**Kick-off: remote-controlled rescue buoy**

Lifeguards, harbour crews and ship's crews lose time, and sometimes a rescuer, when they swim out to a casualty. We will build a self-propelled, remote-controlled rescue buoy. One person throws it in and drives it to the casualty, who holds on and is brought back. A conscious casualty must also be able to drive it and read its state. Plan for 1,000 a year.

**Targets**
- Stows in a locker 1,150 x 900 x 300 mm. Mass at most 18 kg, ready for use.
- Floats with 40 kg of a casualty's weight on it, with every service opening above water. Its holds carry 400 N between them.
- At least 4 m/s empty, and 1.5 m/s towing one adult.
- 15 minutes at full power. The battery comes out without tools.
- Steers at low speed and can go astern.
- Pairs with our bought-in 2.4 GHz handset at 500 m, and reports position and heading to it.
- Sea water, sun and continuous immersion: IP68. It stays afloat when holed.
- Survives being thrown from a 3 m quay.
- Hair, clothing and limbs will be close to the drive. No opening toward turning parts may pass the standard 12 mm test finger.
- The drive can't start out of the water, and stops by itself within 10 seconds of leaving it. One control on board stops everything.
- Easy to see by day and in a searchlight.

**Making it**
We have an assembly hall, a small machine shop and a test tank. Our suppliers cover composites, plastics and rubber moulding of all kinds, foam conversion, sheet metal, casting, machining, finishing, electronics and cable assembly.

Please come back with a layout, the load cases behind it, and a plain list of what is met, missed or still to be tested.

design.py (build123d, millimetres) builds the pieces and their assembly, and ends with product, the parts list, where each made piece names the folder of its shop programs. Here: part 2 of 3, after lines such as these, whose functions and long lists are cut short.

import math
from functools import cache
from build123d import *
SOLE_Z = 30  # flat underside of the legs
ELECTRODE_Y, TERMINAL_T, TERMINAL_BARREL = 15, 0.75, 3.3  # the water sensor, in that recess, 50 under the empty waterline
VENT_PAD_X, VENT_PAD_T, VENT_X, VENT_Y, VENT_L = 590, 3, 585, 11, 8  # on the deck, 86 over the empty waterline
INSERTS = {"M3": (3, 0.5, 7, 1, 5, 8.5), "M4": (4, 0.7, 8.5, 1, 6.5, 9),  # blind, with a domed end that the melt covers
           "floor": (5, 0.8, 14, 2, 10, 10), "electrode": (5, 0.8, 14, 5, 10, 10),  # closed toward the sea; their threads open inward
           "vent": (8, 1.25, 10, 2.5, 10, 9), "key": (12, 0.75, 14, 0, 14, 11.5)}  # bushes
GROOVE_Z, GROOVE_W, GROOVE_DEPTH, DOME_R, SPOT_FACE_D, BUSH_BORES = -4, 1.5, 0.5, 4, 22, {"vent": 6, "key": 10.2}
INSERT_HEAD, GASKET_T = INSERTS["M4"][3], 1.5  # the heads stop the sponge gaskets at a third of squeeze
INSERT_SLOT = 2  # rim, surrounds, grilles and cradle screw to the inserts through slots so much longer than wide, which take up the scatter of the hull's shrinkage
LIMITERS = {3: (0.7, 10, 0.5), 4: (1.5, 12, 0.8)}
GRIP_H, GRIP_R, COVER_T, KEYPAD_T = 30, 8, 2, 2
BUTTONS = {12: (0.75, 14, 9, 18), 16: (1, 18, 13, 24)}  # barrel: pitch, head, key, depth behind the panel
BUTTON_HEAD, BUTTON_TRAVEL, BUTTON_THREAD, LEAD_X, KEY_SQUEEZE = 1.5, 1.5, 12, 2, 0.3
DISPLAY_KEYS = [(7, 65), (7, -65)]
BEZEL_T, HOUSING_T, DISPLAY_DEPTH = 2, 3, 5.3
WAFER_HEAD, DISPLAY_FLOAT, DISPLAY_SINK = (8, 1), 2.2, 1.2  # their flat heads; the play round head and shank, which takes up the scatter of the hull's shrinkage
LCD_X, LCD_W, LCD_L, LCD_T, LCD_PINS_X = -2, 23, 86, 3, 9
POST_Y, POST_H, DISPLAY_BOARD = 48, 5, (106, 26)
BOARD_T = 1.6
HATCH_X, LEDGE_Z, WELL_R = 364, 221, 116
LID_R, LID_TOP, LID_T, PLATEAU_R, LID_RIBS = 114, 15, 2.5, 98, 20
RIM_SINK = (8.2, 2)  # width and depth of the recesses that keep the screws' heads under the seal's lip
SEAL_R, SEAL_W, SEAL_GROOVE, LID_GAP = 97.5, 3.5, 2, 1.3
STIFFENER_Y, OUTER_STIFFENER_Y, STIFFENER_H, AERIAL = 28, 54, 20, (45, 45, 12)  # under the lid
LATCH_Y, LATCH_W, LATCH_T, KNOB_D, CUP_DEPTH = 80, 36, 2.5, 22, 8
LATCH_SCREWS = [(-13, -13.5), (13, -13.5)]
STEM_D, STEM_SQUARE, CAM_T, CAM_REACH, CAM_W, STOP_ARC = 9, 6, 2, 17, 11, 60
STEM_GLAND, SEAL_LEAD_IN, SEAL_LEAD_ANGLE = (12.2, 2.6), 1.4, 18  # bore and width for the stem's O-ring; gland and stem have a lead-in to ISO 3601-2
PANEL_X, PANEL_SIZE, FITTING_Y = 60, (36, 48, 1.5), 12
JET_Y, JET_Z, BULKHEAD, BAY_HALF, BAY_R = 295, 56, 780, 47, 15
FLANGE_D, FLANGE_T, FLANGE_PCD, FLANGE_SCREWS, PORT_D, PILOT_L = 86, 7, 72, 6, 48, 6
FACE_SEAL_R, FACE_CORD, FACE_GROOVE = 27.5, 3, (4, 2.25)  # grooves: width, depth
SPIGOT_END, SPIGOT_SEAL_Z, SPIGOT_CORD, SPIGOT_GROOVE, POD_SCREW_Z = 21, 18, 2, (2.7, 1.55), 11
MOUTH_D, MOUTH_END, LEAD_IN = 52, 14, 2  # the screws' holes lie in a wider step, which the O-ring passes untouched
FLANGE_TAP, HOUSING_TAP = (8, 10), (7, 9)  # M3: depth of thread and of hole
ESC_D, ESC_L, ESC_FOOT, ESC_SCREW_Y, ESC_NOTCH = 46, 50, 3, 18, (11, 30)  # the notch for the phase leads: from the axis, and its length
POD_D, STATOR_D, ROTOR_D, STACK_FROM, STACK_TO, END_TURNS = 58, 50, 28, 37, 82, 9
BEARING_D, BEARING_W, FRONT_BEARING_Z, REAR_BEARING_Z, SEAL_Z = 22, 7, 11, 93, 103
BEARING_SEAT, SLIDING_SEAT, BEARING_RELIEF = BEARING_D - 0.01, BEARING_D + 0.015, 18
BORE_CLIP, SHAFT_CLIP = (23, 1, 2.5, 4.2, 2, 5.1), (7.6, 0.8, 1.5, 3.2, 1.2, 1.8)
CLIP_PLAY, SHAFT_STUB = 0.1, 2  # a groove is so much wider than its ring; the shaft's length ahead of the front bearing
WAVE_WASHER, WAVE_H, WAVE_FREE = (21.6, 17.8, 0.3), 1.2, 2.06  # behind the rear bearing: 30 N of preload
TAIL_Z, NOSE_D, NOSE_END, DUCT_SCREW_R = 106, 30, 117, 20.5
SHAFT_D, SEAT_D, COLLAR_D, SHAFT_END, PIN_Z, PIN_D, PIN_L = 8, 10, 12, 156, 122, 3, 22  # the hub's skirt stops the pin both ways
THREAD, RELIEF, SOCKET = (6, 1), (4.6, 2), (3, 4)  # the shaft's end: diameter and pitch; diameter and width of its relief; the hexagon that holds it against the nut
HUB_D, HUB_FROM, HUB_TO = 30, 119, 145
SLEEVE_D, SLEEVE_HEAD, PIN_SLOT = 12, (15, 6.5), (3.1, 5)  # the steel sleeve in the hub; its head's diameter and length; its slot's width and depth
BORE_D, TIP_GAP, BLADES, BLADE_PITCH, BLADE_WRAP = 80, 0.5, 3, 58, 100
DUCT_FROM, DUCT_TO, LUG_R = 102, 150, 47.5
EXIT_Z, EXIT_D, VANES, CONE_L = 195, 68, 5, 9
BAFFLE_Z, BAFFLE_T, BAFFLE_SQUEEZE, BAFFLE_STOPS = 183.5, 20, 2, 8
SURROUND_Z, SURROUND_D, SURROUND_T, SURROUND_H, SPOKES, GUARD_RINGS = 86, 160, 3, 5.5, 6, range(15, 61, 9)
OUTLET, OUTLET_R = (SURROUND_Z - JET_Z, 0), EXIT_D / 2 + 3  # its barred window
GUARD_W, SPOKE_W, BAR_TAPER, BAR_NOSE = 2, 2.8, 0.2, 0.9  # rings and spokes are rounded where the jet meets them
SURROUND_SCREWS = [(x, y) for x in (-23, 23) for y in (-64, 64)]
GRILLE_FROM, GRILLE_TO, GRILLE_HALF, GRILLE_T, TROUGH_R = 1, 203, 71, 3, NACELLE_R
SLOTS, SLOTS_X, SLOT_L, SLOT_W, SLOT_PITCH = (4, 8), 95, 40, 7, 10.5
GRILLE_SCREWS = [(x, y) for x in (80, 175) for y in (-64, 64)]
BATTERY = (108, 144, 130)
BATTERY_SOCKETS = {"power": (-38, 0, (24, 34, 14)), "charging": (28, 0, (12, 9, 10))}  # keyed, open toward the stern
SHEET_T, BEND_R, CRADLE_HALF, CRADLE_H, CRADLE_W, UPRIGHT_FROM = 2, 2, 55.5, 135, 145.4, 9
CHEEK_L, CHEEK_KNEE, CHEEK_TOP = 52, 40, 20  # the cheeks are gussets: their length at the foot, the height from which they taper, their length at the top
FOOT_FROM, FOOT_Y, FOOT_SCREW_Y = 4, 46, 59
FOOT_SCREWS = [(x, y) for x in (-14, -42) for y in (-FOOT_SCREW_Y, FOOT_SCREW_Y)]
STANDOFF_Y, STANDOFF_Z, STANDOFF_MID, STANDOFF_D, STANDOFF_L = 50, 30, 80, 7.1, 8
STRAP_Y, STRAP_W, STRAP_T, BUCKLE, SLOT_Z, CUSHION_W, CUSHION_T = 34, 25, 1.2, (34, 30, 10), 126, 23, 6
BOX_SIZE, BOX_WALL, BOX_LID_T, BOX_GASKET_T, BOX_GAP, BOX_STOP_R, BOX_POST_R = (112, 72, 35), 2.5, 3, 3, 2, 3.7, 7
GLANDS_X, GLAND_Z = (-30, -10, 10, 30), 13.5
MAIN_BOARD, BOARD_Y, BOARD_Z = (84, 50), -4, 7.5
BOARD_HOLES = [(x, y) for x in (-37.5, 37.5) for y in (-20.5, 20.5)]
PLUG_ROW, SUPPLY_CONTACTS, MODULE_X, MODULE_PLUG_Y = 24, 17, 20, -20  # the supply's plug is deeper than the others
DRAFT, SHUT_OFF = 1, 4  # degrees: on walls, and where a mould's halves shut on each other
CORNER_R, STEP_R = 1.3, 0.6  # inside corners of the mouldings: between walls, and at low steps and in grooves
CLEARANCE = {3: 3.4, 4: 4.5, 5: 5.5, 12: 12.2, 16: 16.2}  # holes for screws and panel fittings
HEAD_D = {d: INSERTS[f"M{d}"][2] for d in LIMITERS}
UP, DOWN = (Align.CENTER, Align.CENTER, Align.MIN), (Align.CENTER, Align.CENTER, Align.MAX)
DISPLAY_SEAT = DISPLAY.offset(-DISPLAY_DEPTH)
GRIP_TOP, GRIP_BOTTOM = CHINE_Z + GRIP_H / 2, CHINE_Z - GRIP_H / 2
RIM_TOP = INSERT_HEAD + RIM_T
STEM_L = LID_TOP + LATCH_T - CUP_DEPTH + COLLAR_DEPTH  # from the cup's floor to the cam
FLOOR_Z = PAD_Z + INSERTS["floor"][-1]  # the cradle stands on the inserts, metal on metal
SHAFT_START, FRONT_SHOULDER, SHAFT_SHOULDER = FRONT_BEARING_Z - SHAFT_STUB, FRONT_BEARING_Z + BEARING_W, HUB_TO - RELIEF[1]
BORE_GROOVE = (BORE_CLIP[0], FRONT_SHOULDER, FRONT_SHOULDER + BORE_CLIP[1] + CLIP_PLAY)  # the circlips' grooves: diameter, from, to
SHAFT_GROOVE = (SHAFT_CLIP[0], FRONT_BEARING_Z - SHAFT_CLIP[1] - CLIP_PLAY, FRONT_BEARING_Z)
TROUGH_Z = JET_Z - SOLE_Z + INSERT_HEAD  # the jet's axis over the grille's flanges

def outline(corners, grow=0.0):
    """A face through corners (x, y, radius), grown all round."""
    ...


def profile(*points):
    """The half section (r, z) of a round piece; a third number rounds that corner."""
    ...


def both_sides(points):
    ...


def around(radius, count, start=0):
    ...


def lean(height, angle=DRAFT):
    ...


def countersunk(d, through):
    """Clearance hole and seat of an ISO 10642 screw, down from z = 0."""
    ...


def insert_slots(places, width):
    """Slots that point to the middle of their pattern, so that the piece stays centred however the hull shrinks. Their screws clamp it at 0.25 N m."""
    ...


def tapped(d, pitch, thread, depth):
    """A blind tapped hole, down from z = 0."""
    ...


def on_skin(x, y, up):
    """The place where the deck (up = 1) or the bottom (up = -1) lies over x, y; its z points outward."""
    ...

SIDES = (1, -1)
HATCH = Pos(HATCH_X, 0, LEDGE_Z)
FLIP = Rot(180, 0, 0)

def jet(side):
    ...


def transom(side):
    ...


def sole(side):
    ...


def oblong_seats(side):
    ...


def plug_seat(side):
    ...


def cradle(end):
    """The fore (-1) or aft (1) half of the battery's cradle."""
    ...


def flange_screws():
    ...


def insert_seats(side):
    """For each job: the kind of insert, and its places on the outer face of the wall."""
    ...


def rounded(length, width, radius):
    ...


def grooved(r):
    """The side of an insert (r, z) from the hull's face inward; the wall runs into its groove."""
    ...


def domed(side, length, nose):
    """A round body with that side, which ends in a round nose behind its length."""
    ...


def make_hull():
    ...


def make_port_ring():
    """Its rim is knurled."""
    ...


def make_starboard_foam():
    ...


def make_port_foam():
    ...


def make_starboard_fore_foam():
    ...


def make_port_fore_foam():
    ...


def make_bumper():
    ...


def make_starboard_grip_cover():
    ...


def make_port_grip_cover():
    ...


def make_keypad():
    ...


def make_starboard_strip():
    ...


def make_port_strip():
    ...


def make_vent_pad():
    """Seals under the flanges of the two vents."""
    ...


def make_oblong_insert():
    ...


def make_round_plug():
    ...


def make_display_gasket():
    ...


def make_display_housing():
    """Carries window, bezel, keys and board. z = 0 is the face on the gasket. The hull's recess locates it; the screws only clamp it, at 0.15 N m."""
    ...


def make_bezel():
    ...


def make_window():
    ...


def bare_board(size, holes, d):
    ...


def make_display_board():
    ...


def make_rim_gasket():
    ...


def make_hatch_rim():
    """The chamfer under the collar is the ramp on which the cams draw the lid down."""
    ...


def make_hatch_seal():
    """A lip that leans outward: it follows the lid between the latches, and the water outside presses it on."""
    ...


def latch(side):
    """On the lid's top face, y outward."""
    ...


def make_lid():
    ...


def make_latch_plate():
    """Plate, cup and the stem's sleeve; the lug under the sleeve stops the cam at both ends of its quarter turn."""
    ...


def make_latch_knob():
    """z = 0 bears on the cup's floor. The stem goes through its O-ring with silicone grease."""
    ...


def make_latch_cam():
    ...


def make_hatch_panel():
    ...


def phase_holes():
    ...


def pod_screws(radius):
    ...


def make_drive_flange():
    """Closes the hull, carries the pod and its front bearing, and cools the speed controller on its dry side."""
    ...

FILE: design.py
def housing_sections():
    """The half section in five runs, each from its open end: barrel, nose, the seals' bore, the bearing's seat, the stator's bore."""
    pod, bore, seat, relief, nose, shoulder = POD_D / 2, STATOR_D / 2, BEARING_SEAT / 2, BEARING_RELIEF / 2, NOSE_D / 2 - 0.05, REAR_BEARING_Z + BEARING_W + WAVE_H
    mouth, slide = MOUTH_D / 2, SLIDING_SEAT / 2
    return ([(pod - 0.5, FLANGE_T), (pod, FLANGE_T + 0.5), (pod, STACK_TO + 6)],
            [(nose - 0.5, NOSE_END), (nose, NOSE_END - 0.5), (nose, TAIL_Z), (bore, TAIL_Z), (pod, STACK_TO + 6)],
            [(seat + 0.4, NOSE_END), (seat, NOSE_END - 1), (seat, SEAL_Z), (relief, SEAL_Z)],
            [(slide + 0.5, REAR_BEARING_Z), (slide, REAR_BEARING_Z + 0.5), (slide, shoulder), (relief, shoulder)],
            [(mouth + 0.4, FLANGE_T), (mouth, FLANGE_T + 0.4), (mouth, MOUTH_END), (bore, MOUTH_END + LEAD_IN), (bore, STACK_TO), (bore - 1.5, STACK_TO), (bore - 1.5, REAR_BEARING_Z)])


def make_motor_housing():
    barrel, nose, seal_bore, seat, stator_bore = housing_sections()
    with BuildPart() as housing:
        revolve(profile(*barrel[:-1], *nose[::-1], *seal_bore, *seat[::-1], *stator_bore[::-1]), Axis.Z)
        with Locations(*pod_screws(POD_D / 2)):
            add(countersunk(3, 5), mode=Mode.SUBTRACT)
        with Locations(*((x, y, TAIL_Z) for x, y in around(DUCT_SCREW_R, 4, 45))):
            add(tapped(3, 0.5, *HOUSING_TAP), mode=Mode.SUBTRACT)
    return housing.part


def shaft_sections():
    """The half section from each end to the collar, and the ground lengths (d, from, to): two bearing seats (8 k5), the rotor's seat (0.02 of play for its bond) and the seals' track."""
    journal, track, seat, free, collar, thread = (SHAFT_D + 0.005) / 2, SHAFT_D / 2 - 0.025, SEAT_D / 2 - 0.01, SEAT_D / 2 - 0.1, COLLAR_D / 2, THREAD[0] / 2
    step, neck = REAR_BEARING_Z + BEARING_W + 0.5, SHAFT_SHOULDER
    return ([(journal - 0.5, SHAFT_START), (journal, SHAFT_START + 0.5), (journal, FRONT_SHOULDER), (free, FRONT_SHOULDER), (free, STACK_FROM - 1), (seat, STACK_FROM), (seat, STACK_TO), (collar, STACK_TO), (collar, REAR_BEARING_Z)],
            [(thread - 0.7, SHAFT_END), (thread, SHAFT_END - 0.7), (thread, neck), (track - 0.2, neck), (track, neck - 0.8), (track, step + 0.5), (journal, step), (journal, REAR_BEARING_Z), (collar, REAR_BEARING_Z)],
            [(2 * journal, SHAFT_START, FRONT_SHOULDER), (2 * seat, STACK_FROM - 0.5, STACK_TO), (2 * journal, REAR_BEARING_Z, step), (2 * track, step, neck - 0.3)])


def make_shaft():
    fore, aft, _ = shaft_sections()
    root, start, end = SHAFT_GROOVE
    with BuildPart() as shaft:
        revolve(profile((0, SHAFT_START), *fore, *aft[-2::-1], (0, SHAFT_END)), Axis.Z)
        with BuildSketch(Plane.XY.offset(start)):  # groove of the circlip
            Circle(SEAT_D / 2)
            Circle(root / 2, mode=Mode.SUBTRACT)
        extrude(amount=end - start, mode=Mode.SUBTRACT)
        with BuildSketch(Plane.XY.offset(HUB_TO)):  # the thread's relief
            Circle(SHAFT_D / 2)
            Circle(RELIEF[0] / 2, mode=Mode.SUBTRACT)
        extrude(amount=-RELIEF[1], mode=Mode.SUBTRACT)
        with Locations(Location((0, 0, PIN_Z), (0, 90, 0))):
            Cylinder(PIN_D / 2, 2 * SHAFT_D, mode=Mode.SUBTRACT)
        with BuildSketch(Plane.XY.offset(SHAFT_END)):
            RegularPolygon(SOCKET[0] / 2, 6, major_radius=False)
        extrude(amount=-SOCKET[1], mode=Mode.SUBTRACT)
        revolve(profile((0, SHAFT_END), (SOCKET[0] / 2, SHAFT_END), (SOCKET[0] / 2, SHAFT_END - SOCKET[1] - 1), (0, SHAFT_END - SOCKET[1] - 1.9)), Axis.Z, mode=Mode.SUBTRACT)
    return shaft.part


def blade_plane(angle, hand):
    """The radial plane at that angle, with its origin on the axis, level with the blade's helix."""
    return Plane(Location((0, 0, (HUB_FROM + HUB_TO) / 2 + hand * BLADE_PITCH * angle / 360), (0, 0, angle)) * Rot(90, 0, 0))


def sector_ends(hand):
    """The two planes that bound a blade's share of the hub, in the gaps to its neighbours. They face it, and lean for the mould's shut-off."""
    return [Plane(Location((0, 0, (HUB_FROM + HUB_TO) / 2), (0, 0, s * 180 / BLADES)) * Rot(s * 90 + hand * SHUT_OFF, 0, 0)) for s in SIDES]


def sleeve_sections():
    """The half section in two runs from the aft end: outside and bore."""
    body, head, bore, neck, top = SLEEVE_D / 2, SLEEVE_HEAD[0] / 2, SHAFT_D / 2, THREAD[0] / 2 + 0.05, HUB_FROM + SLEEVE_HEAD[1]
    return ([(body, HUB_TO), (body, top), (head, top), (head, HUB_FROM)],
            [(neck, HUB_TO), (neck, SHAFT_SHOULDER), (bore, SHAFT_SHOULDER), (bore, HUB_FROM + 0.4), (bore + 0.4, HUB_FROM)])


def make_impeller_sleeve():
    """Knurled, and moulded into the hub. The nut clamps it on the shaft's shoulder; the pin lies free in its slot and carries only torque."""
    outside, bore = sleeve_sections()
    with BuildPart() as sleeve:
        revolve(profile(*outside, *bore[::-1]), Axis.Z)
        with Locations((0, 0, HUB_FROM)):
            Box(HUB_D, *PIN_SLOT, align=UP, mode=Mode.SUBTRACT)
    return sleeve.part


def impeller(hand):
    hub, tip, web, length = HUB_D / 2, BORE_D / 2 - TIP_GAP, HUB_TO - 3, HUB_TO - HUB_FROM
    sleeve, head = SLEEVE_D / 2, HUB_FROM + SLEEVE_HEAD[1]
    with BuildPart() as blade:
        for k in range(-4, 5):
            full = 1 - (k / 4) ** 2
            root, edge = 0.7 + 1.3 * full, 0.55 + 0.55 * full
            with BuildSketch(blade_plane(k * BLADE_WRAP / 8, hand)):
                Polygon((hub - 1, -root), (tip + 1, -edge), (tip + 1, edge), (hub - 1, root), align=None)
        loft()
        for k in range(-5, 6):  # the hub falls away to both sides of each blade, for draft
            with BuildSketch(blade_plane(k * 45 / BLADES, hand)):
                Polygon((hub - 2, -length - 2), (hub - lean(length + 2, 0.7), -length - 2), (hub, 0), (hub - lean(length + 2, 0.7), length + 2), (hub - 2, length + 2), align=None)
        loft()
        fillet(blade.edges(Select.NEW).sort_by(SortBy.LENGTH)[-2:], CORNER_R)
        with Locations((0, 0, HUB_FROM)):
            Cylinder(tip, length, align=UP, mode=Mode.INTERSECT)
        for end in sector_ends(hand):
            split(bisect_by=end)
    with BuildPart() as wheel:
        revolve(profile((sleeve, head), (sleeve + 2.5, head), (sleeve + 2.8, web, CORNER_R), (hub - 3, web, CORNER_R), (hub - 2.7, HUB_FROM), (hub - 0.8, HUB_FROM), (hub - 0.8, HUB_TO), (sleeve, HUB_TO)), Axis.Z)
        with PolarLocations(0, BLADES):
            add(blade.part)
    return wheel.part


def make_starboard_impeller():
    return impeller(1)


def make_port_impeller():
    return impeller(-1)


def make_duct():
    """Four struts carry the pump's bore from the pod's nose, so that the tip gap doesn't hang on the hull."""
    bore = BORE_D / 2
    with BuildPart() as duct:
        revolve(profile((bore + 1.8, DUCT_FROM), (bore + 3.1, DUCT_FROM), (bore + 3.7, DUCT_TO), (bore + 2, DUCT_TO), (bore + 2, DUCT_TO - 2.2), (bore + 0.2, DUCT_TO - 2.2), (bore - 0.2, TAIL_Z)), Axis.Z)
        revolve(profile((NOSE_D / 2, TAIL_Z), (STATOR_D / 2, TAIL_Z), (STATOR_D / 2 - 0.5, TAIL_Z + 3), (NOSE_D / 2 + 2.2, TAIL_Z + 3), (NOSE_D / 2 + 2, NOSE_END), (NOSE_D / 2 + 0.12, NOSE_END)), Axis.Z)
        with BuildSketch(Plane.XY.offset(TAIL_Z)):
            with PolarLocations((NOSE_D / 2 + bore + 2) / 2, 4):
                Rectangle(bore - NOSE_D / 2, 3)
        extrude(amount=NOSE_END - TAIL_Z - 0.5, taper=2)
        with Locations(*((x, y, TAIL_Z) for x, y in around(DUCT_SCREW_R, 4, 45))):
            Cylinder(1.7, 8, mode=Mode.SUBTRACT)
        with BuildSketch(Plane.XY.offset(DUCT_TO)):
            with PolarLocations(LUG_R - 0.7, 4, 45):
                RectangleRounded(8.4, 6.6, 2.5)
        extrude(amount=-10, taper=DRAFT)
        with Locations(*((x, y, DUCT_TO) for x, y in around(LUG_R, 4, 45))):
            Cone(1.14, 1.26, 11, align=DOWN, mode=Mode.SUBTRACT)
    return duct.part


def make_nozzle():
    """Straightens the swirl with its vanes and narrows the flow to the jet."""
    bore, hub, mouth = BORE_D / 2, HUB_D / 2, EXIT_D / 2
    with BuildPart() as vanes:
        with BuildSketch(Plane.XY.offset(EXIT_Z)):
            with PolarLocations((hub + bore) / 2, VANES):
                Rectangle(bore - hub + 2.5, 2.6)
        extrude(amount=DUCT_TO + 2 - EXIT_Z, taper=0.6)
        revolve(profile((0, DUCT_TO), (bore + 1, DUCT_TO), (mouth + 1, EXIT_Z), (0, EXIT_Z)), Axis.Z, mode=Mode.INTERSECT)
    with BuildPart() as stops:  # they hold the baffle against the pump's suction
        with BuildSketch(Plane.XY.offset(DUCT_TO)):
            with PolarLocations(bore, BAFFLE_STOPS, 180 / BAFFLE_STOPS):
                Rectangle(12, 2.2)
        extrude(amount=BAFFLE_Z - DUCT_TO, taper=0.6)
        revolve(profile((0, DUCT_TO), (bore + 2, DUCT_TO), (mouth + 1.2, EXIT_Z), (0, EXIT_Z)), Axis.Z, mode=Mode.SUBTRACT)
    with BuildPart() as nozzle:
        revolve(profile((bore + 0.25, DUCT_TO - 2), (bore + 1.3, DUCT_TO - 2), (bore + 1.6, DUCT_TO - 1.6), (bore + 1.6, DUCT_TO), (bore + 3.7, DUCT_TO), (bore + 3.2, DUCT_TO + 3), (mouth + 2.4, EXIT_Z), (mouth, EXIT_Z), (bore + 0.1, DUCT_TO + 1)), Axis.Z)
        revolve(profile((hub - 2.6, DUCT_TO - 2), (hub - 0.5, DUCT_TO - 2), (hub, EXIT_Z), (3, EXIT_Z + CONE_L), (0, EXIT_Z + CONE_L), (0, EXIT_Z + CONE_L - 2.5), (2, EXIT_Z + CONE_L - 2.5), (hub - 3.1, EXIT_Z - 1, CORNER_R)), Axis.Z)
        add(vanes.part)
        fillet(nozzle.edges(Select.NEW).sort_by(SortBy.LENGTH)[-4 * VANES:], CORNER_R)
        add(stops.part)
        with BuildSketch(Plane.XY.offset(DUCT_TO)):
            with PolarLocations(LUG_R - 1, 4, 45):
                RectangleRounded(9, 7.5, 2.5)
        extrude(amount=2.8, taper=DRAFT)
        with Locations(*((x, y, DUCT_TO) for x, y in around(LUG_R, 4, 45))):
            Cylinder(1.6, 8, mode=Mode.SUBTRACT)
    return nozzle.part


def make_baffle():
    """Sponge that shuts bay and trough round the nozzle, so that the pump draws no air from astern."""
    half, trough = BAY_HALF + BAFFLE_SQUEEZE, TROUGH_R - GRILLE_T + BAFFLE_SQUEEZE
    foot = half + lean(half + TROUGH_Z)
    with BuildPart() as baffle:
        with BuildSketch():
            Circle(trough)
            with Locations((-half, 0)):
                Rectangle(2 * half, 2 * trough)
            add(outline(both_sides([(-half, half, BAY_R + BAFFLE_SQUEEZE), (TROUGH_Z, foot, 0), (2 * trough, foot, 0)])), mode=Mode.INTERSECT)
            Circle(EXIT_D / 2 + 1.5, mode=Mode.SUBTRACT)
        extrude(amount=BAFFLE_T)
    return baffle.part


def bar_section(width, height):
    """A bar of the outlet's guard, with its round nose at y = 0."""
    with BuildSketch() as section:
        RectangleRounded(width, height, BAR_NOSE, align=(Align.CENTER, Align.MIN))
        flank = [(width / 2, 0), (width / 2, BAR_NOSE), (width / 2 - BAR_TAPER, height)]
        Polygon(*flank, *((-x, y) for x, y in reversed(flank)), align=None, mode=Mode.INTERSECT)
    return section.face()


def make_surround():
    """The spoked guard over a leg's outlet; the jet leaves through the barred window in its lower half."""
    rim, edge, mouth, window = SURROUND_D / 2, SURROUND_H - 1, OUTLET_R, OUTLET
    with BuildPart() as bars:
        for r in GUARD_RINGS:
            revolve(Plane.XZ * Pos(r, 0) * bar_section(GUARD_W, edge - 0.5), Axis.Z)
        with Locations(window):
            Cylinder(mouth + 1.3, edge, align=UP, mode=Mode.INTERSECT)
    with BuildPart() as guard:
        revolve(profile((0, 0), (rim, 0), (rim - 0.1, edge - 1), (rim - 1.2, edge), (rim - 3, edge), (rim - 3.3, SURROUND_T), (0, SURROUND_T)), Axis.Z)
        with Locations(window):
            Cylinder(mouth + 1, edge, align=UP, mode=Mode.SUBTRACT)
            add(round_part((mouth, BAR_NOSE), (mouth + 0.3, 0), (mouth + 2.8, 0), (mouth + 2.4, edge), (mouth + 0.3, edge)))
        add(bars.part)
        revolve(profile((3.2, 0), (5.4, 0), (6, BAR_NOSE), (5.7, SURROUND_H), (0, SURROUND_H), (0, SURROUND_H - 2.5), (3, SURROUND_H - 2.5)), Axis.Z)
        spoke = extrude(Plane.YZ * bar_section(SPOKE_W, SURROUND_H - 0.5), (rim - 6) / 2, both=True, mode=Mode.PRIVATE)
        with PolarLocations((rim + 3) / 2, SPOKES, 30):
            add(spoke)
        extrude(insert_slots(SURROUND_SCREWS, CLEARANCE[4]), SURROUND_T, mode=Mode.SUBTRACT)
    return guard.part


def trough(radius):
    """A cylinder round the jet's axis, as the grille lies."""
    return Solid.make_cylinder(radius, GRILLE_TO - GRILLE_FROM + 10, Plane((GRILLE_FROM - 5, 0, TROUGH_Z), x_dir=(0, 0, 1), z_dir=(1, 0, 0)))


def make_intake_grille():
    """A slotted trough under the pump, with a flange on each side; z = 0 bears on the inserts."""
    plan = outline(both_sides([(GRILLE_FROM, GRILLE_HALF, 20), (GRILLE_TO, GRILLE_HALF, 6)]))
    with BuildPart() as grille:
        add(trough(TROUGH_R))
        Box(4 * GRILLE_TO, 4 * GRILLE_HALF, GRILLE_T, align=DOWN)
        fillet(grille.edges(Select.NEW).filter_by(Axis.X).group_by(Axis.Z)[0], GRILLE_T)
        extrude(plan, -SOLE_Z, taper=DRAFT, mode=Mode.INTERSECT)
        add(trough(TROUGH_R - GRILLE_T), mode=Mode.SUBTRACT)
        with BuildSketch(Plane.XY.offset(-SOLE_Z)):
            with Locations((SLOTS_X, 0)):
                with GridLocations(SLOT_L + 5, SLOT_PITCH, *SLOTS):
                    SlotOverall(SLOT_L, SLOT_W + 0.3)
        extrude(amount=SOLE_Z + 1, taper=0.6, mode=Mode.SUBTRACT)
        extrude(insert_slots(GRILLE_SCREWS, CLEARANCE[4]), -GRILLE_T, mode=Mode.SUBTRACT)
    return grille.part


# ---------------------------------------------------------------- battery cradle and control box
def standoff_places():
    """Four for the control box; the aft half carries three units, on all six."""
    return [*box_corners(), *((0, s * STANDOFF_Z) for s in SIDES)]


def upright_holes():
    with BuildSketch() as holes:
        with Locations(*((y, STANDOFF_MID + z) for y, z in standoff_places())):
            Circle(STANDOFF_D / 2)
        with Locations(*((s * STRAP_Y, SLOT_Z) for s in SIDES)):
            SlotOverall(STRAP_W + 5, 3)
    return holes.sketch


def cheek_edge():
    """The free edge of a cheek (x, z), from its foot up."""
    return [(-CHEEK_L, CHEEK_KNEE, 0), (-CHEEK_TOP, CRADLE_H, 0)]


def make_cradle_half():
    """An upright between two cheeks, each with a foot bent inward; x = 0 is its face toward the battery."""
    outer, half = BEND_R + SHEET_T, CRADLE_W / 2
    with BuildPart() as half_cradle:
        extrude(outline(both_sides([(0, half, BEND_R), (-CHEEK_L, half, 0), (-CHEEK_L, half + SHEET_T, 0), (SHEET_T, half + SHEET_T, outer)])), CRADLE_H)
        side = [(-CHEEK_L, outer, 0), *cheek_edge(), (SHEET_T, CRADLE_H, 0), (SHEET_T, UPRIGHT_FROM, 0), (-FOOT_FROM, UPRIGHT_FROM, 0), (-FOOT_FROM, outer, 0)]
        extrude(Plane.XZ * outline(side), CRADLE_W, both=True, mode=Mode.INTERSECT)
        for s in SIDES:
            foot = [(FOOT_Y, 0, 0), (half + SHEET_T, 0, outer), (half + SHEET_T, UPRIGHT_FROM, 0), (half, UPRIGHT_FROM, 0), (half, SHEET_T, BEND_R), (FOOT_Y, SHEET_T, 0)]
            extrude(Plane.YZ.offset(-CHEEK_L) * outline([(s * y, z, r) for y, z, r in foot]), CHEEK_L - FOOT_FROM)
        extrude(Plane.YZ * upright_holes(), SHEET_T, mode=Mode.SUBTRACT)
        with BuildSketch():
            with Locations(*FOOT_SCREWS):
                SlotCenterToCenter(INSERT_SLOT, CLEARANCE[5], rotation=90)
        extrude(amount=SHEET_T, mode=Mode.SUBTRACT)
    return half_cradle.part


def make_cushion():
    """A strip of solid rubber on the feet of one side; the screws' heads locate it and stay 3 under the battery."""
    with BuildPart() as cushion:
        with BuildSketch():
            RectangleRounded(BATTERY[0], CUSHION_W, 4)
            with Locations(*((end * (CRADLE_HALF + x), 0) for end in SIDES for x, y in FOOT_SCREWS if y > 0)):
                Circle(5, mode=Mode.SUBTRACT)
        extrude(amount=CUSHION_T)
    return cushion.part


def box_corners():
    return [(x, y) for x in (-STANDOFF_Y, STANDOFF_Y) for y in (-STANDOFF_Z, STANDOFF_Z)]


def gland_seats():
    """On the box's upper wall, which leans by its draft."""
    return [Location((x, BOX_SIZE[1] / 2 - lean(BOX_SIZE[2] - GLAND_Z), GLAND_Z), (-90 - DRAFT, 0, 0)) for x in GLANDS_X]


def box_moulding():
    length, width, depth = BOX_SIZE
    with BuildPart() as box:
        extrude(Pos(0, 0, depth) * rounded(length, width, 6), -depth, taper=DRAFT)
        with BuildSketch(Plane.XY.offset(depth)):
            RectangleRounded(length - 2 * BOX_WALL, width - 2 * BOX_WALL, 3.5)
            with Locations(*box_corners()):
                Circle(BOX_POST_R, mode=Mode.SUBTRACT)
        extrude(amount=BOX_WALL - depth, taper=DRAFT, mode=Mode.SUBTRACT)
        fillet([edge for edge in box.edges(Select.LAST) if edge.center().Z < depth - 1], CORNER_R)
        with Locations(*box_corners()):
            Cone(2.2, 2.55, depth, align=UP, mode=Mode.SUBTRACT)
        with Locations(*((x, y + BOARD_Y, BOARD_Z) for x, y in BOARD_HOLES)):
            Cone(3, 2.9, BOARD_Z - 1, align=DOWN)
            Cylinder(1.2, BOARD_Z - 1.6, align=DOWN, mode=Mode.SUBTRACT)
    return box.part


def make_control_box():
    with BuildPart() as box:
        add(box_moulding())
        with Locations(*gland_seats()):
            Cylinder(CLEARANCE[12] / 2, 2 * BOX_WALL + 2, mode=Mode.SUBTRACT)
    return box.part


def make_box_gasket():
    """It passes inside the screws, whose holes are open to the outside."""
    clear = BOX_STOP_R + 0.1
    with BuildPart() as gasket:
        with BuildSketch():
            RectangleRounded(*BOX_SIZE[:2], 6)
            with BuildSketch(mode=Mode.SUBTRACT):
                Rectangle(BOX_SIZE[0] - 8, BOX_SIZE[1] - 8)
                with Locations(*box_corners()):
                    Circle(BOX_POST_R, mode=Mode.SUBTRACT)
            with GridLocations(2 * (STANDOFF_Y + 2 * clear), 2 * (STANDOFF_Z + 2 * clear), 2, 2):
                RectangleRounded(6 * clear, 6 * clear, clear, mode=Mode.SUBTRACT)
        extrude(amount=BOX_GASKET_T)
    return gasket.part


def make_box_lid():
    with BuildPart() as lid:
        extrude(rounded(*BOX_SIZE[:2], 6), BOX_LID_T, taper=DRAFT)
        with BuildSketch():  # lip that stiffens the lid and locates the gasket
            for grow, mode in ((0, Mode.ADD), (-3.6, Mode.SUBTRACT)):
                RectangleRounded(BOX_SIZE[0] - 8.6 + grow, BOX_SIZE[1] - 8.6 + grow, 25 + grow / 2, mode=mode)
        extrude(amount=-8, taper=DRAFT)
        with Locations(*box_corners()):
            Cylinder(BOX_STOP_R, BOX_GAP, align=DOWN)  # the screws clamp these, not the gasket
            Cylinder(2.25, 3 * BOX_LID_T, mode=Mode.SUBTRACT)
    return lid.part


def make_main_board():
    return bare_board(MAIN_BOARD, BOARD_HOLES, 3.2)


# ---------------------------------------------------------------- bought parts; a screw's shank points down from z = 0
def round_part(*points):
    with BuildPart() as part:
        revolve(profile(*points), Axis.Z)
    return part.part


def ring(outer, inner, height, edge=0.0):
    with BuildPart() as part:
        Cylinder(outer / 2, height, align=UP)
        Hole(inner / 2)
        if edge:
            chamfer(part.edges().filter_by(GeomType.CIRCLE), edge)
    return part.part


def screw(d, length, head, top, key):
    """head is the head's half section, from the shank outward and up."""
    with BuildPart() as part:
        revolve(profile((0, -length), (0.38 * d, -length), (d / 2, 0.12 * d - length), *head, (0, top)), Axis.Z)
        with BuildSketch(Plane.XY.offset(top)):
            RegularPolygon(key / 2, 6, major_radius=False)
        extrude(amount=-0.38 * d, mode=Mode.SUBTRACT)
    return part.part


def make_cap_screw(d, length):
    r = {3: 2.75, 4: 3.5, 5: 4.25}[d]
    return screw(d, length, [(d / 2, 0), (r, 0), (r, 0.9 * d), (r - 0.1 * d, d)], d, d - 1 if d > 3 else 2.5)


def make_flat_screw(d, length):
    return screw(d, length, [(d / 2, -0.62 * d), (1.12 * d, 0)], 0, d / 2 + 0.5)


def make_button_screw(d, length):
    return screw(d, length, [(d / 2, 0), (0.95 * d, 0), (0.95 * d, 0.08 * d), (0.75 * d, 0.36 * d), (0.45 * d, 0.55 * d)], 0.55 * d, d / 2 + 0.5)


def make_wafer_screw(d, length):
    r, height = WAFER_HEAD[0] / 2, WAFER_HEAD[1]
    return screw(d, length, [(d / 2, 0), (r, 0), (r, 0.7 * height), (r - 0.3 * height, height)], height, d / 2 + 0.5)


def make_tapping_screw(d, length):
    with BuildPart() as part:
        revolve(profile((0, -length), (0.1 * d, -length), (d / 2, 0.8 * d - length), (d / 2, 0), (0.95 * d, 0), (0.95 * d, 0.48 * d), (0.62 * d, 0.83 * d), (0, 0.83 * d)), Axis.Z)
        with Locations((0, 0, 0.83 * d)):
            with PolarLocations(0, 2, 0, 180):
                Box(d, 0.2 * d, d, mode=Mode.SUBTRACT)
    return part.part


def make_hex_nut(flats, bore, height):
    with BuildPart() as nut:
        with BuildSketch():
            RegularPolygon(flats / 2, 6, major_radius=False, rotation=30)
            Circle(bore / 2, mode=Mode.SUBTRACT)
        extrude(amount=height)
    return nut.part


def make_lock_nut():
    with BuildPart() as nut:
        add(make_hex_nut(10, 6, 5.2))
        revolve(profile((3, 5.2), (4.7, 5.2), (4, 7), (3, 7)), Axis.Z)
    return nut.part


def insert_thread(kind):
    """From its mouth to its end; a key's bush ends in a lip, which stops the key at the keypad's squeeze."""
    height, length = INSERTS[kind][3], INSERTS[kind][-1]
    return {"floor": (-length, -1), "electrode": (-length, -1), "vent": (height, -length), "key": (0, KEYPAD_T - KEY_SQUEEZE - BUTTON_THREAD)}.get(kind, (height, -length - 0.5))


def make_insert(kind):
    d, _, head, height, shank, length = INSERTS[kind]
    mouth, end = insert_thread(kind)
    with BuildPart() as insert:
        add(domed(grooved(shank / 2), length, shank / 2))
        if kind not in ("M3", "M4"):  # open: in the mould a round-nosed plug keeps the melt out of its thread
            split(bisect_by=Plane.XY.offset(-length))
        if height:
            Cylinder(head / 2, height, align=UP)
        with Locations((0, 0, (mouth + end) / 2)):
            Cylinder(d / 2, abs(mouth - end), mode=Mode.SUBTRACT)
        if kind in BUSH_BORES:
            Hole(BUSH_BORES[kind] / 2)
    return insert.part


def make_ring_terminal():
    with BuildPart() as terminal:
        with BuildSketch():
            Circle(4)
            Rectangle(6.8, 4, align=(Align.MIN, Align.CENTER))
            Circle(2.65, mode=Mode.SUBTRACT)
        extrude(amount=TERMINAL_T)
        with BuildSketch(Plane.YZ.offset(6.2)):
            with Locations((0, TERMINAL_BARREL / 2)):
                Circle(TERMINAL_BARREL / 2)
                Circle(TERMINAL_BARREL / 2 - TERMINAL_T, mode=Mode.SUBTRACT)
        extrude(amount=4.8)
    return terminal.part


def make_wave_washer():
    """Three waves, at its working height."""
    outer, inner, thick = WAVE_WASHER
    wave = (WAVE_H - thick) / 2
    edges = [Edge.make_spline([(x, y, wave * (1 + math.cos(3 * math.atan2(y, x)))) for x, y in around(d / 2, 36)], periodic=True) for d in (inner, outer)]
    with BuildPart() as washer:
        extrude(Face.make_surface_from_curves(*edges), thick, dir=(0, 0, 1))
    return washer.part


def make_bore_circlip():
    """Sprung into its groove; the ring thins toward its lugs."""
    root, thick, wide, lug, hole, gap = BORE_CLIP
    outer, across = root / 2, gap / 2 + hole
    reach = outer - lug + hole
    turn = math.asin(across / reach)
    with BuildPart() as clip:
        with BuildSketch() as flat:
            Circle(outer + wide)
            with Locations((0, -0.2 * wide)):
                Circle(outer - 0.8 * wide, mode=Mode.SUBTRACT)
            with Locations(Rot(0, 0, math.degrees(turn)) * Pos(-gap / 4, -outer)):
                Rectangle(2 * hole + gap / 2, 2 * lug)
            mirror(about=Plane.YZ)
            Circle(outer, mode=Mode.INTERSECT)
            Rectangle(gap, root, align=(Align.CENTER, Align.MAX), mode=Mode.SUBTRACT)
            fillet(flat.vertices(), 0.2 * wide)
            with Locations(*((s * across, -reach * math.cos(turn)) for s in SIDES)):
                Circle(hole / 2, mode=Mode.SUBTRACT)
        extrude(amount=thick)
    return clip.part


def make_shaft_circlip():
    """Sprung into its groove; the ring thins toward its lugs."""
    root, thick, wide, lug, hole, gap = SHAFT_CLIP
    inner, across = root / 2, gap / 2 + hole
    with BuildPart() as clip:
        with BuildSketch() as flat:
            with Locations((0, 0.2 * wide)):
                Circle(inner + 0.8 * wide)
            with Locations(*((s * across, -0.6 * inner) for s in SIDES)):
                Rectangle(2 * hole, inner + lug, align=(Align.CENTER, Align.MAX))
            Circle(inner + lug, mode=Mode.INTERSECT)
            Circle(inner, mode=Mode.SUBTRACT)
            Rectangle(gap, inner + 2 * lug, align=(Align.CENTER, Align.MAX), mode=Mode.SUBTRACT)
            fillet(flat.vertices(), 0.15 * wide)
            with Locations(*((s * across, -math.sqrt((inner + lug - hole) ** 2 - across**2)) for s in SIDES)):
                Circle(hole / 2, mode=Mode.SUBTRACT)
        extrude(amount=thick)
    return clip.part


def make_limiter(d):
    sleeve, flange, thick = LIMITERS[d]
    bore, out = d / 2 + 0.15, HEAD_D[d] / 2
    return round_part((bore, 0), (out, 0), (out, sleeve), (flange / 2, sleeve), (flange / 2, sleeve + thick), (bore, sleeve + thick))


def make_o_ring(bore, cord):
    with BuildPart() as seal:
        Torus((bore + cord) / 2, cord / 2)
    return seal.part

def make_lip_seal():
    r, R = SHAFT_D / 2, BEARING_D / 2
    return round_part((r + 1.5, 0), (R - 0.5, 0), (R, 0.7), (R, 6.3), (R - 0.5, 7), (R - 2, 7), (R - 2, 2), (r + 2, 2), (r + 2.5, 6.6), (r + 1.6, 6.6), (r - 0.2, 5), (r + 1.4, 2))


def make_stator():
    bore, out = ROTOR_D / 2 + 0.5, STATOR_D / 2 - 0.02
    return round_part((bore, STACK_FROM), (bore + 1, STACK_FROM), (bore + 1, STACK_FROM - END_TURNS), (out - 4, STACK_FROM - END_TURNS), (out - 2.5, STACK_FROM - END_TURNS + 2), (out - 2.5, STACK_FROM), (out, STACK_FROM),
                      (out, STACK_TO - 0.5), (out - 0.5, STACK_TO), (out - 2.5, STACK_TO), (out - 2.5, STACK_TO + END_TURNS - 2), (out - 4, STACK_TO + END_TURNS), (bore + 1, STACK_TO + END_TURNS), (bore + 1, STACK_TO), (bore, STACK_TO))


def make_rotor():
    return round_part((SEAT_D / 2, STACK_FROM), (ROTOR_D / 2, STACK_FROM), (ROTOR_D / 2, STACK_TO), (SEAT_D / 2 + 0.5, STACK_TO), (SEAT_D / 2, STACK_TO - 0.5))


def make_speed_controller():
    """z = 0 is its cooling face. The motor's leads rise through its notch into three bullet sockets; those for power and signal are on the far end."""
    with BuildPart() as esc:
        Cylinder(ESC_D / 2, ESC_L - 8, align=UP)
        with Locations(*((0, s * ESC_D / 2, ESC_FOOT) for s in SIDES)):
            Box(ESC_D, 20, ESC_L, align=UP, mode=Mode.SUBTRACT)
        with Locations(*((0, s * ESC_SCREW_Y) for s in SIDES)):
            Cylinder(1.7, 3 * ESC_FOOT, mode=Mode.SUBTRACT)
        with Locations((-ESC_NOTCH[0] - ESC_D / 2, 0)):
            Box(ESC_D, ESC_D, ESC_NOTCH[1], align=UP, mode=Mode.SUBTRACT)
        with Locations(*phase_holes()):
            Cylinder(2.2, ESC_NOTCH[1] + 8, align=UP, mode=Mode.SUBTRACT)
        with Locations((0, 0, ESC_L - 8)):
            Box(34, 13, 8, align=UP)
    return esc.part


def make_button_body(d):
    """Potted, with its leads coming out of the back; the notches in its bezel take a pin spanner."""
    _, head, key, depth = BUTTONS[d]
    well = BUTTON_HEAD - 2.5 - BUTTON_TRAVEL
    with BuildPart() as body:
        revolve(profile((0, well), (key / 2 + 0.1, well), (key / 2 + 0.1, BUTTON_HEAD), (head / 2 - 0.8, BUTTON_HEAD), (head / 2, 0.7), (head / 2, 0), (d / 2, 0),
                        (d / 2, -BUTTON_THREAD), (d / 2 - 1, -BUTTON_THREAD), (d / 2 - 1, -depth), (0, -depth)), Axis.Z)
        with Locations(*((s * head / 2, 0, BUTTON_HEAD) for s in SIDES)):
            Box(3, 1.2, 2, mode=Mode.SUBTRACT)
    return body.part


def make_button_key(d):
    r = BUTTONS[d][2] / 2
    return round_part((0, BUTTON_HEAD - 2.5), (r, BUTTON_HEAD - 2.5), (r, BUTTON_HEAD), (r - 0.4, BUTTON_HEAD + 0.3), (0, BUTTON_HEAD + 0.3))


def make_charging_socket():
    """With its flush screw cap on."""
    with BuildPart() as socket:
        add(make_button_body(16))
        add(make_button_key(16))
        Cylinder(7, 2)
        with Locations((0, 0, BUTTON_HEAD + 0.3)):
            Box(9, 1.6, 2.4, mode=Mode.SUBTRACT)
    return socket.part


def make_vent():
    """A hollow screw with its membrane in the head."""
    r = INSERTS["vent"][0] / 2
    with BuildPart() as vent:
        revolve(profile((1.5, 2), (1.5, -VENT_L), (r - 0.5, -VENT_L), (r, 0.5 - VENT_L), (r, 0), (6.5, 0), (6.5, 1), (4.6, 1), (4.6, 3), (3.8, 3.8), (0, 3.8), (0, 2)), Axis.Z)
        with Locations((0, 0, 1)):
            add(make_hex_nut(10, 4, 2))
    return vent.part


def make_gland():
    with BuildPart() as gland:
        add(make_hex_nut(15, 7, 4))
        revolve(profile((3.5, -8), (6, -8), (6, 6), (7.8, 6), (7.8, 14), (5.5, 19), (3.5, 19)), Axis.Z)
    return gland.part


def make_lcd():
    """Stands on its pins, its top face POST_H over the board."""
    with BuildPart() as lcd:
        with Locations((0, 0, POST_H)):
            Box(LCD_W, LCD_L, LCD_T, align=DOWN)
        with Locations((LCD_PINS_X, 0)):
            with GridLocations(0, 2.54, 1, 4):
                Box(1.2, 0.8, POST_H - LCD_T, align=UP)
    return lcd.part


def make_battery():
    with BuildPart() as pack:
        extrude(rounded(*BATTERY[:2], 8), BATTERY[2])
        fillet(pack.edges().group_by(Axis.Z)[-1], 2)
        for x, y, size in BATTERY_SOCKETS.values():
            with Locations((x, y, BATTERY[2])):
                Box(*size, align=UP)
    return pack.part


def make_strap():
    """Through the slot of each upright, and drawn tight over the battery by its buckle."""
    # The loop takes 282 of its 500; the tail is tucked under and not drawn
    top, low, out = SHEET_T + CUSHION_T + BATTERY[2], SLOT_Z + 1.5, CRADLE_HALF + SHEET_T
    with BuildPart() as strap:
        with BuildSketch(Plane.XZ):
            with Locations((0, low - STRAP_T)):
                Rectangle(2 * (out + STRAP_T), top + 3 * STRAP_T - low, align=(Align.CENTER, Align.MIN))
                Rectangle(BATTERY[0], top + STRAP_T - low, align=(Align.CENTER, Align.MIN), mode=Mode.SUBTRACT)
            with Locations(*((s * (out + BATTERY[0] / 2 + STRAP_T) / 2, low) for s in SIDES)):
                Rectangle(out - BATTERY[0] / 2 - STRAP_T, top + STRAP_T - low, align=(Align.CENTER, Align.MIN), mode=Mode.SUBTRACT)
        extrude(amount=STRAP_W / 2, both=True)
        extrude(Pos(-BUCKLE[0], 0, top + STRAP_T) * rounded(*BUCKLE[:2], 3), BUCKLE[2])
    return strap.part


CONTACTOR_STUDS = {"in": (11, 0, 56), "out": (-11, 0, 56), "coil": (-5, 15, 50), "coil return": (5, 15, 50)}
FUSE_STUDS = {"in": (0, 16, 32), "out": (0, -16, 32), "aux": (6, 0, 26)}  # all plus
MINUS_STUDS = {"in": (0, 16, 32), "port": (0, 0, 32), "starboard": (0, -16, 32)}


def power_unit(body, studs):
    """A moulded body on a foot with two screw holes, and its terminals."""
    with BuildPart() as unit:
        extrude(rounded(20, 2 * STANDOFF_Z + 14, 6), 4)
        add(body)
        with Locations(*((0, s * STANDOFF_Z) for s in SIDES)):
            Cylinder(2.25, 9, mode=Mode.SUBTRACT)
        with Locations(*studs.values()):
            Cylinder(3, 12)
    return unit.part


def make_contactor():
    return power_unit(Solid.make_cylinder(22, 50), CONTACTOR_STUDS)


def make_stud_block(studs):
    """Walls between the studs keep the lugs from turning."""
    with BuildPart() as body:
        extrude(rounded(28, 46, 3), 26)
        with Locations(*((0, s * 8, 26) for s in SIDES)):
            Box(28, 1.6, 13, align=UP)
    return power_unit(body.part, studs)


def make_module(length, width, height):
    with BuildPart() as module:
        extrude(rounded(length, width, 2), height)
    return module.part


# ---------------------------------------------------------------- places of the copies, starboard first
def seats(job, lift=0.0):
    return [seat * Pos(0, 0, lift) for side in SIDES for seat in insert_seats(side)[job][1]]


def over_limiter(d):
    sleeve, _, thick = LIMITERS[d]
    return INSERT_HEAD + sleeve + thick


def inserts(kind):
    return [seat for side in SIDES for each, places in insert_seats(side).values() if each == kind for seat in places]


def on_jets(*places):
    return [jet(side) * place for side in SIDES for place in places]


def along(*heights):
    return on_jets(*(Pos(0, 0, z) for z in heights))


def on_latches(*places):
    return [HATCH * latch(side) * place for side in SIDES for place in places]


def shelf(end):
    """The plane of a cradle half's standoffs, y up."""
    return cradle(end) * Plane.YZ.offset(STANDOFF_L).location * Pos(0, STANDOFF_MID)


def layout():
    """Each piece's name, and the place of each copy."""
    here, housing = Location(), DISPLAY_SEAT.location * Pos(0, 0, INSERT_HEAD)
    panel, floor = HATCH * Pos(PANEL_X, 0, LID_TOP), LATCH_T - CUP_DEPTH
    board, box = housing * Pos(LCD_X, 0, -POST_H) * FLIP * Rot(0, 0, -90), shelf(-1)
    box_lid, power = box * Pos(0, 0, BOX_SIZE[2] + BOX_GAP), [shelf(1) * Pos(s * STANDOFF_Y, 0) for s in (0, 1, -1)]
    keys = [*seats("key", KEYPAD_T - KEY_SQUEEZE), *(housing * Pos(x, y, HOUSING_T) for x, y in DISPLAY_KEYS)]
    terminals = [Location((HATCH_X, side * ELECTRODE_Y, FLOOR_Z), (0, 0, 180)) for side in SIDES]
    return {
        **dict.fromkeys(("Hull", "Bumper", "Starboard grip cover", "Port grip cover", "Starboard strip", "Port strip"), [here]),
        "Insert M3": inserts("M3"), "Insert M4": inserts("M4"), "Floor insert": inserts("floor"), "Vent bush": inserts("vent"), "Key bush": inserts("key"),
        **dict.fromkeys(("Starboard foam", "Port foam", "Starboard fore foam", "Port fore foam"), [here]),
        "Bumper limiter": seats("bumper", INSERT_HEAD), "Bumper screw": seats("bumper", over_limiter(4)), "Cover limiter": seats("cover", INSERT_HEAD), "Cover screw": seats("cover", over_limiter(3)),
        "Keypad": [Pos(0, 0, GRIP_TOP), Pos(0, 0, GRIP_TOP + KEYPAD_T) * FLIP],
        "Key switch": keys, "Key": keys, "Key nut": [housing * Pos(x, y) * FLIP for x, y in DISPLAY_KEYS],
        "Electrode": inserts("electrode"), "Electrode terminal": terminals, "Electrode screw": [seat * Pos(0, 0, TERMINAL_T) for seat in terminals],
        "Oblong insert": [*oblong_seats(1), *oblong_seats(-1)], "Round plug": [plug_seat(side) for side in SIDES],
        "Vent pad": [on_skin(VENT_PAD_X, 0, 1)], "Vent": seats("vent", INSERTS["vent"][3]),
        "Display gasket": [DISPLAY_SEAT.location], "Display housing": [housing], "Display screw": seats("display", INSERT_HEAD + HOUSING_T - DISPLAY_SINK),
        "Bezel": [housing * Pos(0, 0, HOUSING_T)], "Window": [housing * Pos(0, 0, HOUSING_T)], "LCD": [housing * Pos(LCD_X, 0, -POST_H)],
        "Display board": [board], "Display board screw": [board * Pos(s * POST_Y, 0, BOARD_T) for s in SIDES],
        "Rim gasket": [HATCH], "Hatch rim": [HATCH], "Rim screw": seats("rim", RIM_TOP - RIM_SINK[1]), "Hatch seal": [HATCH * Pos(0, 0, RIM_TOP - SEAL_GROOVE)],
        "Lid": [HATCH], "Aerial": [HATCH * Pos(0, 0, LID_TOP - LID_T) * FLIP],
        "Latch plate": on_latches(here), "Latch plate screw": on_latches(*(Pos(x, y, LATCH_T) for x, y in LATCH_SCREWS)), "Latch knob": on_latches(Pos(0, 0, floor)), "Stem seal": on_latches(Pos(0, 0, floor - SEAL_LEAD_IN - STEM_GLAND[1] / 2)),
        "Latch cam": on_latches(Pos(0, 0, floor - STEM_L - CAM_T)), "Cam washer": on_latches(Pos(0, 0, floor - STEM_L - CAM_T) * FLIP), "Cam screw": on_latches(Pos(0, 0, floor - STEM_L - CAM_T - 0.8) * FLIP),
        "Hatch panel": [panel], "Power switch": [panel * Pos(0, FITTING_Y, PANEL_SIZE[2])], "Power key": [panel * Pos(0, FITTING_Y, PANEL_SIZE[2])], "Charging socket": [panel * Pos(0, -FITTING_Y, PANEL_SIZE[2])],
        "Panel nut": [panel * Pos(0, s * FITTING_Y, -LID_T) * FLIP * Rot(0, 0, 30) for s in SIDES],
        **dict.fromkeys(("Port ring", "Drive flange", "Motor housing", "Stator", "Rotor", "Shaft", "Impeller sleeve", "Duct", "Nozzle"), along(0)), "Starboard impeller": [jet(1)], "Port impeller": [jet(-1)],
        "Flange seal": along(FACE_GROOVE[1] / 2), "Pod seal": along(SPIGOT_SEAL_Z), "Flange screw": on_jets(*(Pos(x, y, FLANGE_T) for x, y in flange_screws())), "Pod screw": on_jets(*pod_screws(POD_D / 2)),
        **dict.fromkeys(("Bearing outer ring", "Bearing inner ring"), along(FRONT_BEARING_Z, REAR_BEARING_Z)), "Wave washer": along(REAR_BEARING_Z + BEARING_W), "Lip seal": along(SEAL_Z, SEAL_Z + 7),
        "Bore circlip": along(BORE_GROOVE[1] + CLIP_PLAY), "Shaft circlip": along(SHAFT_GROOVE[1]),
        "Speed controller": on_jets(Pos(0, 0, -PILOT_L) * FLIP), "Controller screw": on_jets(*(Pos(0, s * ESC_SCREW_Y, -PILOT_L - ESC_FOOT) * FLIP for s in SIDES)),
        "Drive pin": on_jets(Location((-PIN_L / 2, 0, PIN_Z), (0, 90, 0))), "Impeller washer": along(HUB_TO), "Impeller nut": along(HUB_TO + 1.6),
        "Duct screw": on_jets(*(Pos(x, y, TAIL_Z + 3) for x, y in around(DUCT_SCREW_R, 4, 45))), "Nozzle screw": on_jets(*(Pos(x, y, DUCT_TO + 2.8) for x, y in around(LUG_R, 4, 45))),
        "Baffle": along(BAFFLE_Z), "Surround": [transom(side) * Pos(0, 0, INSERT_HEAD) for side in SIDES], "Surround screw": seats("surround", INSERT_HEAD + SURROUND_T),
        "Intake grille": [sole(side) * Pos(0, 0, -INSERT_HEAD) for side in SIDES], "Grille screw": seats("grille", INSERT_HEAD + GRILLE_T),
        "Cradle half": [cradle(-1), cradle(1)], "Cradle screw": [cradle(end) * Pos(x, y, SHEET_T) for end in (-1, 1) for x, y in FOOT_SCREWS],
        "Standoff": [shelf(end) * Pos(x, y, -STANDOFF_L) for end, places in ((-1, box_corners()), (1, standoff_places())) for x, y in places],
        "Cushion": [Pos(HATCH_X, s * FOOT_SCREW_Y, FLOOR_Z + SHEET_T) for s in SIDES], "Battery": [Pos(HATCH_X, 0, FLOOR_Z + SHEET_T + CUSHION_T)], "Strap": [Pos(HATCH_X, s * STRAP_Y, FLOOR_Z) for s in SIDES],
        "Control box": [box], "Box gasket": [box * Pos(0, 0, BOX_SIZE[2] + (BOX_GAP - BOX_GASKET_T) / 2)], "Box lid": [box_lid], "Box screw": [box_lid * Pos(x, y, BOX_LID_T) for x, y in box_corners()],
        "Main board": [box * Pos(0, BOARD_Y, BOARD_Z)], "Main board screw": [box * Pos(x, y + BOARD_Y, BOARD_Z + BOARD_T) for x, y in BOARD_HOLES],
        "Gland": [box * seat for seat in gland_seats()], "Gland nut": [box * seat * Pos(0, 0, -BOX_WALL) * FLIP for seat in gland_seats()],
        "Radio receiver": [box_lid * Pos(-MODULE_X, 2) * FLIP], "Satellite receiver": [box_lid * Pos(MODULE_X, 2) * FLIP],
        "Contactor": power[:1], "Fuse block": power[1:2], "Negative bar": power[2:], "Power unit screw": [unit * Pos(0, s * STANDOFF_Z, 4) for unit in power for s in SIDES]}


if __name__ == "__main__":
    at = layout()

    def copies(name, shape):
        return [place * shape for place in at[name]]

    assembly = Compound(children=[
        *copies("Hull", make_hull()),  # Hull
        *copies("Starboard foam", make_starboard_foam()),  # Starboard foam
        *copies("Port foam", make_port_foam()),  # Port foam
        *copies("Starboard fore foam", make_starboard_fore_foam()),  # Starboard fore foam
        *copies("Port fore foam", make_port_fore_foam()),  # Port fore foam
        *copies("Insert M3", make_insert("M3")),  # Insert M3
        *copies("Insert M4", make_insert("M4")),  # Insert M4
        *copies("Floor insert", make_insert("floor")),  # Floor insert
        *copies("Vent bush", make_insert("vent")),  # Vent bush
        *copies("Key bush", make_insert("key")),  # Key bush
        *copies("Port ring", make_port_ring()),  # Port ring
        *copies("Bumper", make_bumper()),  # Bumper
        *copies("Bumper limiter", make_limiter(4)),  # Bumper limiter
        *copies("Bumper screw", make_button_screw(4, 10)),  # Bumper screw
        *copies("Starboard grip cover", make_starboard_grip_cover()),  # Starboard grip cover
        *copies("Port grip cover", make_port_grip_cover()),  # Port grip cover
        *copies("Cover limiter", make_limiter(3)),  # Cover limiter
        *copies("Cover screw", make_button_screw(3, 10)),  # Cover screw
        *copies("Keypad", make_keypad()),  # Keypad
        *copies("Key switch", make_button_body(12)),  # Key switch
        *copies("Key", make_button_key(12)),  # Key
        *copies("Key nut", make_hex_nut(14, 12, 3)),  # Key nut
        *copies("Starboard strip", make_starboard_strip()),  # Starboard strip
        *copies("Port strip", make_port_strip()),  # Port strip
        *copies("Electrode", make_insert("electrode")),  # Electrode
        *copies("Electrode terminal", make_ring_terminal()),  # Electrode terminal
        *copies("Electrode screw", make_button_screw(5, 8)),  # Electrode screw
        *copies("Oblong insert", make_oblong_insert()),  # Oblong insert
        *copies("Round plug", make_round_plug()),  # Round plug
        *copies("Vent pad", make_vent_pad()),  # Vent pad
        *copies("Vent", make_vent()),  # Vent
        *copies("Display gasket", make_display_gasket()),  # Display gasket
        *copies("Display housing", make_display_housing()),  # Display housing
        *copies("Display screw", make_wafer_screw(3, 10)),  # Display screw
        *copies("Bezel", make_bezel()),  # Bezel
        *copies("Window", make_window()),  # Window
        *copies("LCD", make_lcd()),  # LCD
        *copies("Display board", make_display_board()),  # Display board
        *copies("Display board screw", make_tapping_screw(2.2, 6.5)),  # Display board screw
        *copies("Rim gasket", make_rim_gasket()),  # Rim gasket
        *copies("Hatch rim", make_hatch_rim()),  # Hatch rim
        *copies("Rim screw", make_button_screw(4, 10)),  # Rim screw
        *copies("Hatch seal", make_hatch_seal()),  # Hatch seal
        *copies("Lid", make_lid()),  # Lid
        *copies("Aerial", make_module(*AERIAL)),  # Aerial
        *copies("Latch plate", make_latch_plate()),  # Latch plate
        *copies("Latch plate screw", make_tapping_screw(2.2, 9.5)),  # Latch plate screw
        *copies("Latch knob", make_latch_knob()),  # Latch knob
        *copies("Stem seal", make_o_ring(8.5, 2)),  # Stem seal
        *copies("Latch cam", make_latch_cam()),  # Latch cam
        *copies("Cam washer", ring(9, 3.2, 0.8)),  # Cam washer
        *copies("Cam screw", make_tapping_screw(2.9, 13)),  # Cam screw
        *copies("Hatch panel", make_hatch_panel()),  # Hatch panel
        *copies("Power switch", make_button_body(16)),  # Power switch
        *copies("Power key", make_button_key(16)),  # Power key
        *copies("Charging socket", make_charging_socket()),  # Charging socket
        *copies("Panel nut", make_hex_nut(19, 16, 3)),  # Panel nut
        *copies("Drive flange", make_drive_flange()),  # Drive flange
        *copies("Flange seal", make_o_ring(2 * FACE_SEAL_R - FACE_CORD, FACE_CORD)),  # Flange seal
        *copies("Flange screw", make_cap_screw(5, 16)),  # Flange screw
        *copies("Speed controller", make_speed_controller()),  # Speed controller
        *copies("Controller screw", make_cap_screw(3, 8)),  # Controller screw
        *copies("Motor housing", make_motor_housing()),  # Motor housing
        *copies("Pod seal", make_o_ring(46.5, SPIGOT_CORD)),  # Pod seal
        *copies("Pod screw", make_flat_screw(3, 10)),  # Pod screw
        *copies("Stator", make_stator()),  # Stator
        *copies("Rotor", make_rotor()),  # Rotor
        *copies("Shaft", make_shaft()),  # Shaft
        *copies("Bearing outer ring", ring(BEARING_D, 12.6, BEARING_W, 0.3)),  # Bearing outer ring
        *copies("Bearing inner ring", ring(12.5, SHAFT_D, BEARING_W, 0.3)),  # Bearing inner ring
        *copies("Bore circlip", make_bore_circlip()),  # Bore circlip
        *copies("Shaft circlip", make_shaft_circlip()),  # Shaft circlip
        *copies("Wave washer", make_wave_washer()),  # Wave washer
        *copies("Lip seal", make_lip_seal()),  # Lip seal
        *copies("Drive pin", round_part((0, 0), (PIN_D / 2 - 0.3, 0), (PIN_D / 2, 0.3), (PIN_D / 2, PIN_L - 0.3), (PIN_D / 2 - 0.3, PIN_L), (0, PIN_L))),  # Drive pin
        *copies("Starboard impeller", make_starboard_impeller()),  # Starboard impeller
        *copies("Port impeller", make_port_impeller()),  # Port impeller
        *copies("Impeller sleeve", make_impeller_sleeve()),  # Impeller sleeve
        *copies("Impeller washer", ring(12, 6.4, 1.6)),  # Impeller washer
        *copies("Impeller nut", make_lock_nut()),  # Impeller nut
        *copies("Duct", make_duct()),  # Duct
        *copies("Duct screw", make_cap_screw(3, 8)),  # Duct screw
        *copies("Nozzle", make_nozzle()),  # Nozzle
        *copies("Nozzle screw", make_tapping_screw(2.9, 9.5)),  # Nozzle screw
        *copies("Baffle", make_baffle()),  # Baffle
        *copies("Surround", make_surround()),  # Surround
        *copies("Surround screw", make_button_screw(4, 10)),  # Surround screw
        *copies("Intake grille", make_intake_grille()),  # Intake grille
        *copies("Grille screw", make_button_screw(4, 10)),  # Grille screw
        *copies("Cradle half", make_cradle_half()),  # Cradle half
        *copies("Standoff", ring(STANDOFF_D, 4, STANDOFF_L)),  # Standoff
        *copies("Cradle screw", make_button_screw(5, 8)),  # Cradle screw
        *copies("Cushion", make_cushion()),  # Cushion
        *copies("Battery", make_battery()),  # Battery
        *copies("Strap", make_strap()),  # Strap
        *copies("Control box", make_control_box()),  # Control box
        *copies("Box gasket", make_box_gasket()),  # Box gasket
        *copies("Box lid", make_box_lid()),  # Box lid
        *copies("Box screw", make_cap_screw(4, 45)),  # Box screw
        *copies("Main board", make_main_board()),  # Main board
        *copies("Main board screw", make_tapping_screw(2.9, 6.5)),  # Main board screw
        *copies("Gland", make_gland()),  # Gland
        *copies("Gland nut", make_hex_nut(17, 12, 5)),  # Gland nut
        *copies("Radio receiver", make_module(32, 22, 7)),  # Radio receiver
        *copies("Satellite receiver", make_module(30, 30, 9)),  # Satellite receiver
        *copies("Contactor", make_contactor()),  # Contactor
        *copies("Fuse block", make_stud_block(FUSE_STUDS)),  # Fuse block
        *copies("Negative bar", make_stud_block(MINUS_STUDS)),  # Negative bar
        *copies("Power unit screw", make_button_screw(4, 10)),  # Power unit screw
    ])

    def made(name, material, finish, **more):
        return name, {"folder": name.lower().replace(" ", "_"), "material": material, "finish": finish, **more}

    def unit(name, sold_as, material, finish, grams, **more):
        return name, {"bought": sold_as, "material": material, "finish": finish, "grams": grams, **more}

    def standard(name, size, finish="stainless steel", material="stainless steel 316"):
        return name, {"bought": size, "material": material, "finish": finish}

    def thread(male, d, pitch, start, end):
        return [{"male": male, "d": d, "pitch": pitch, "from": [0, 0, start], "to": [0, 0, end]}]

    RED, BLACK, YELLOW, RUBBER, GREY, SPONGE = "#d42a3a plastic", "#1d1e21 plastic", "#f0dc4a plastic", "#1d1e21 rubber", "#3b4046 rubber", "#1d1e21 foam"
    KEY, POWER = (f"panel push button {kind}, IP68, with sealing ring, potted leads and plug, black" for kind in ("12 mm, momentary, flush, 2 A", "16 mm, latching, flush, 3 A"))
    MOTOR = "frameless brushless motor 50 x 45, rotor bore 10, 24 V 1000 W, 1.6 N m at 6000 rpm"
    pieces = dict([
        made("Hull", "HDPE", RED),
        *(made(f"{side} {block}", "foam", "#e8e8e4 foam") for side in ("Starboard", "Port") for block in ("foam", "fore foam")),  # resilient closed-cell EVA
        *(made(name, "foam", SPONGE) for name in ("Display gasket", "Rim gasket", "Box gasket", "Baffle")),  # soft closed-cell EPDM sponge
        made("Bumper", "rubber EPDM", GREY),
        *(made(f"{side} grip cover", "rubber EPDM", GREY) for side in ("Starboard", "Port")),
        *(made(name, "rubber EPDM", RUBBER) for name in ("Keypad", "Vent pad", "Hatch seal", "Cushion")),
        made("Oblong insert", "TPU", "#bc2436 plastic"), made("Round plug", "TPU", "#bc2436 plastic"),
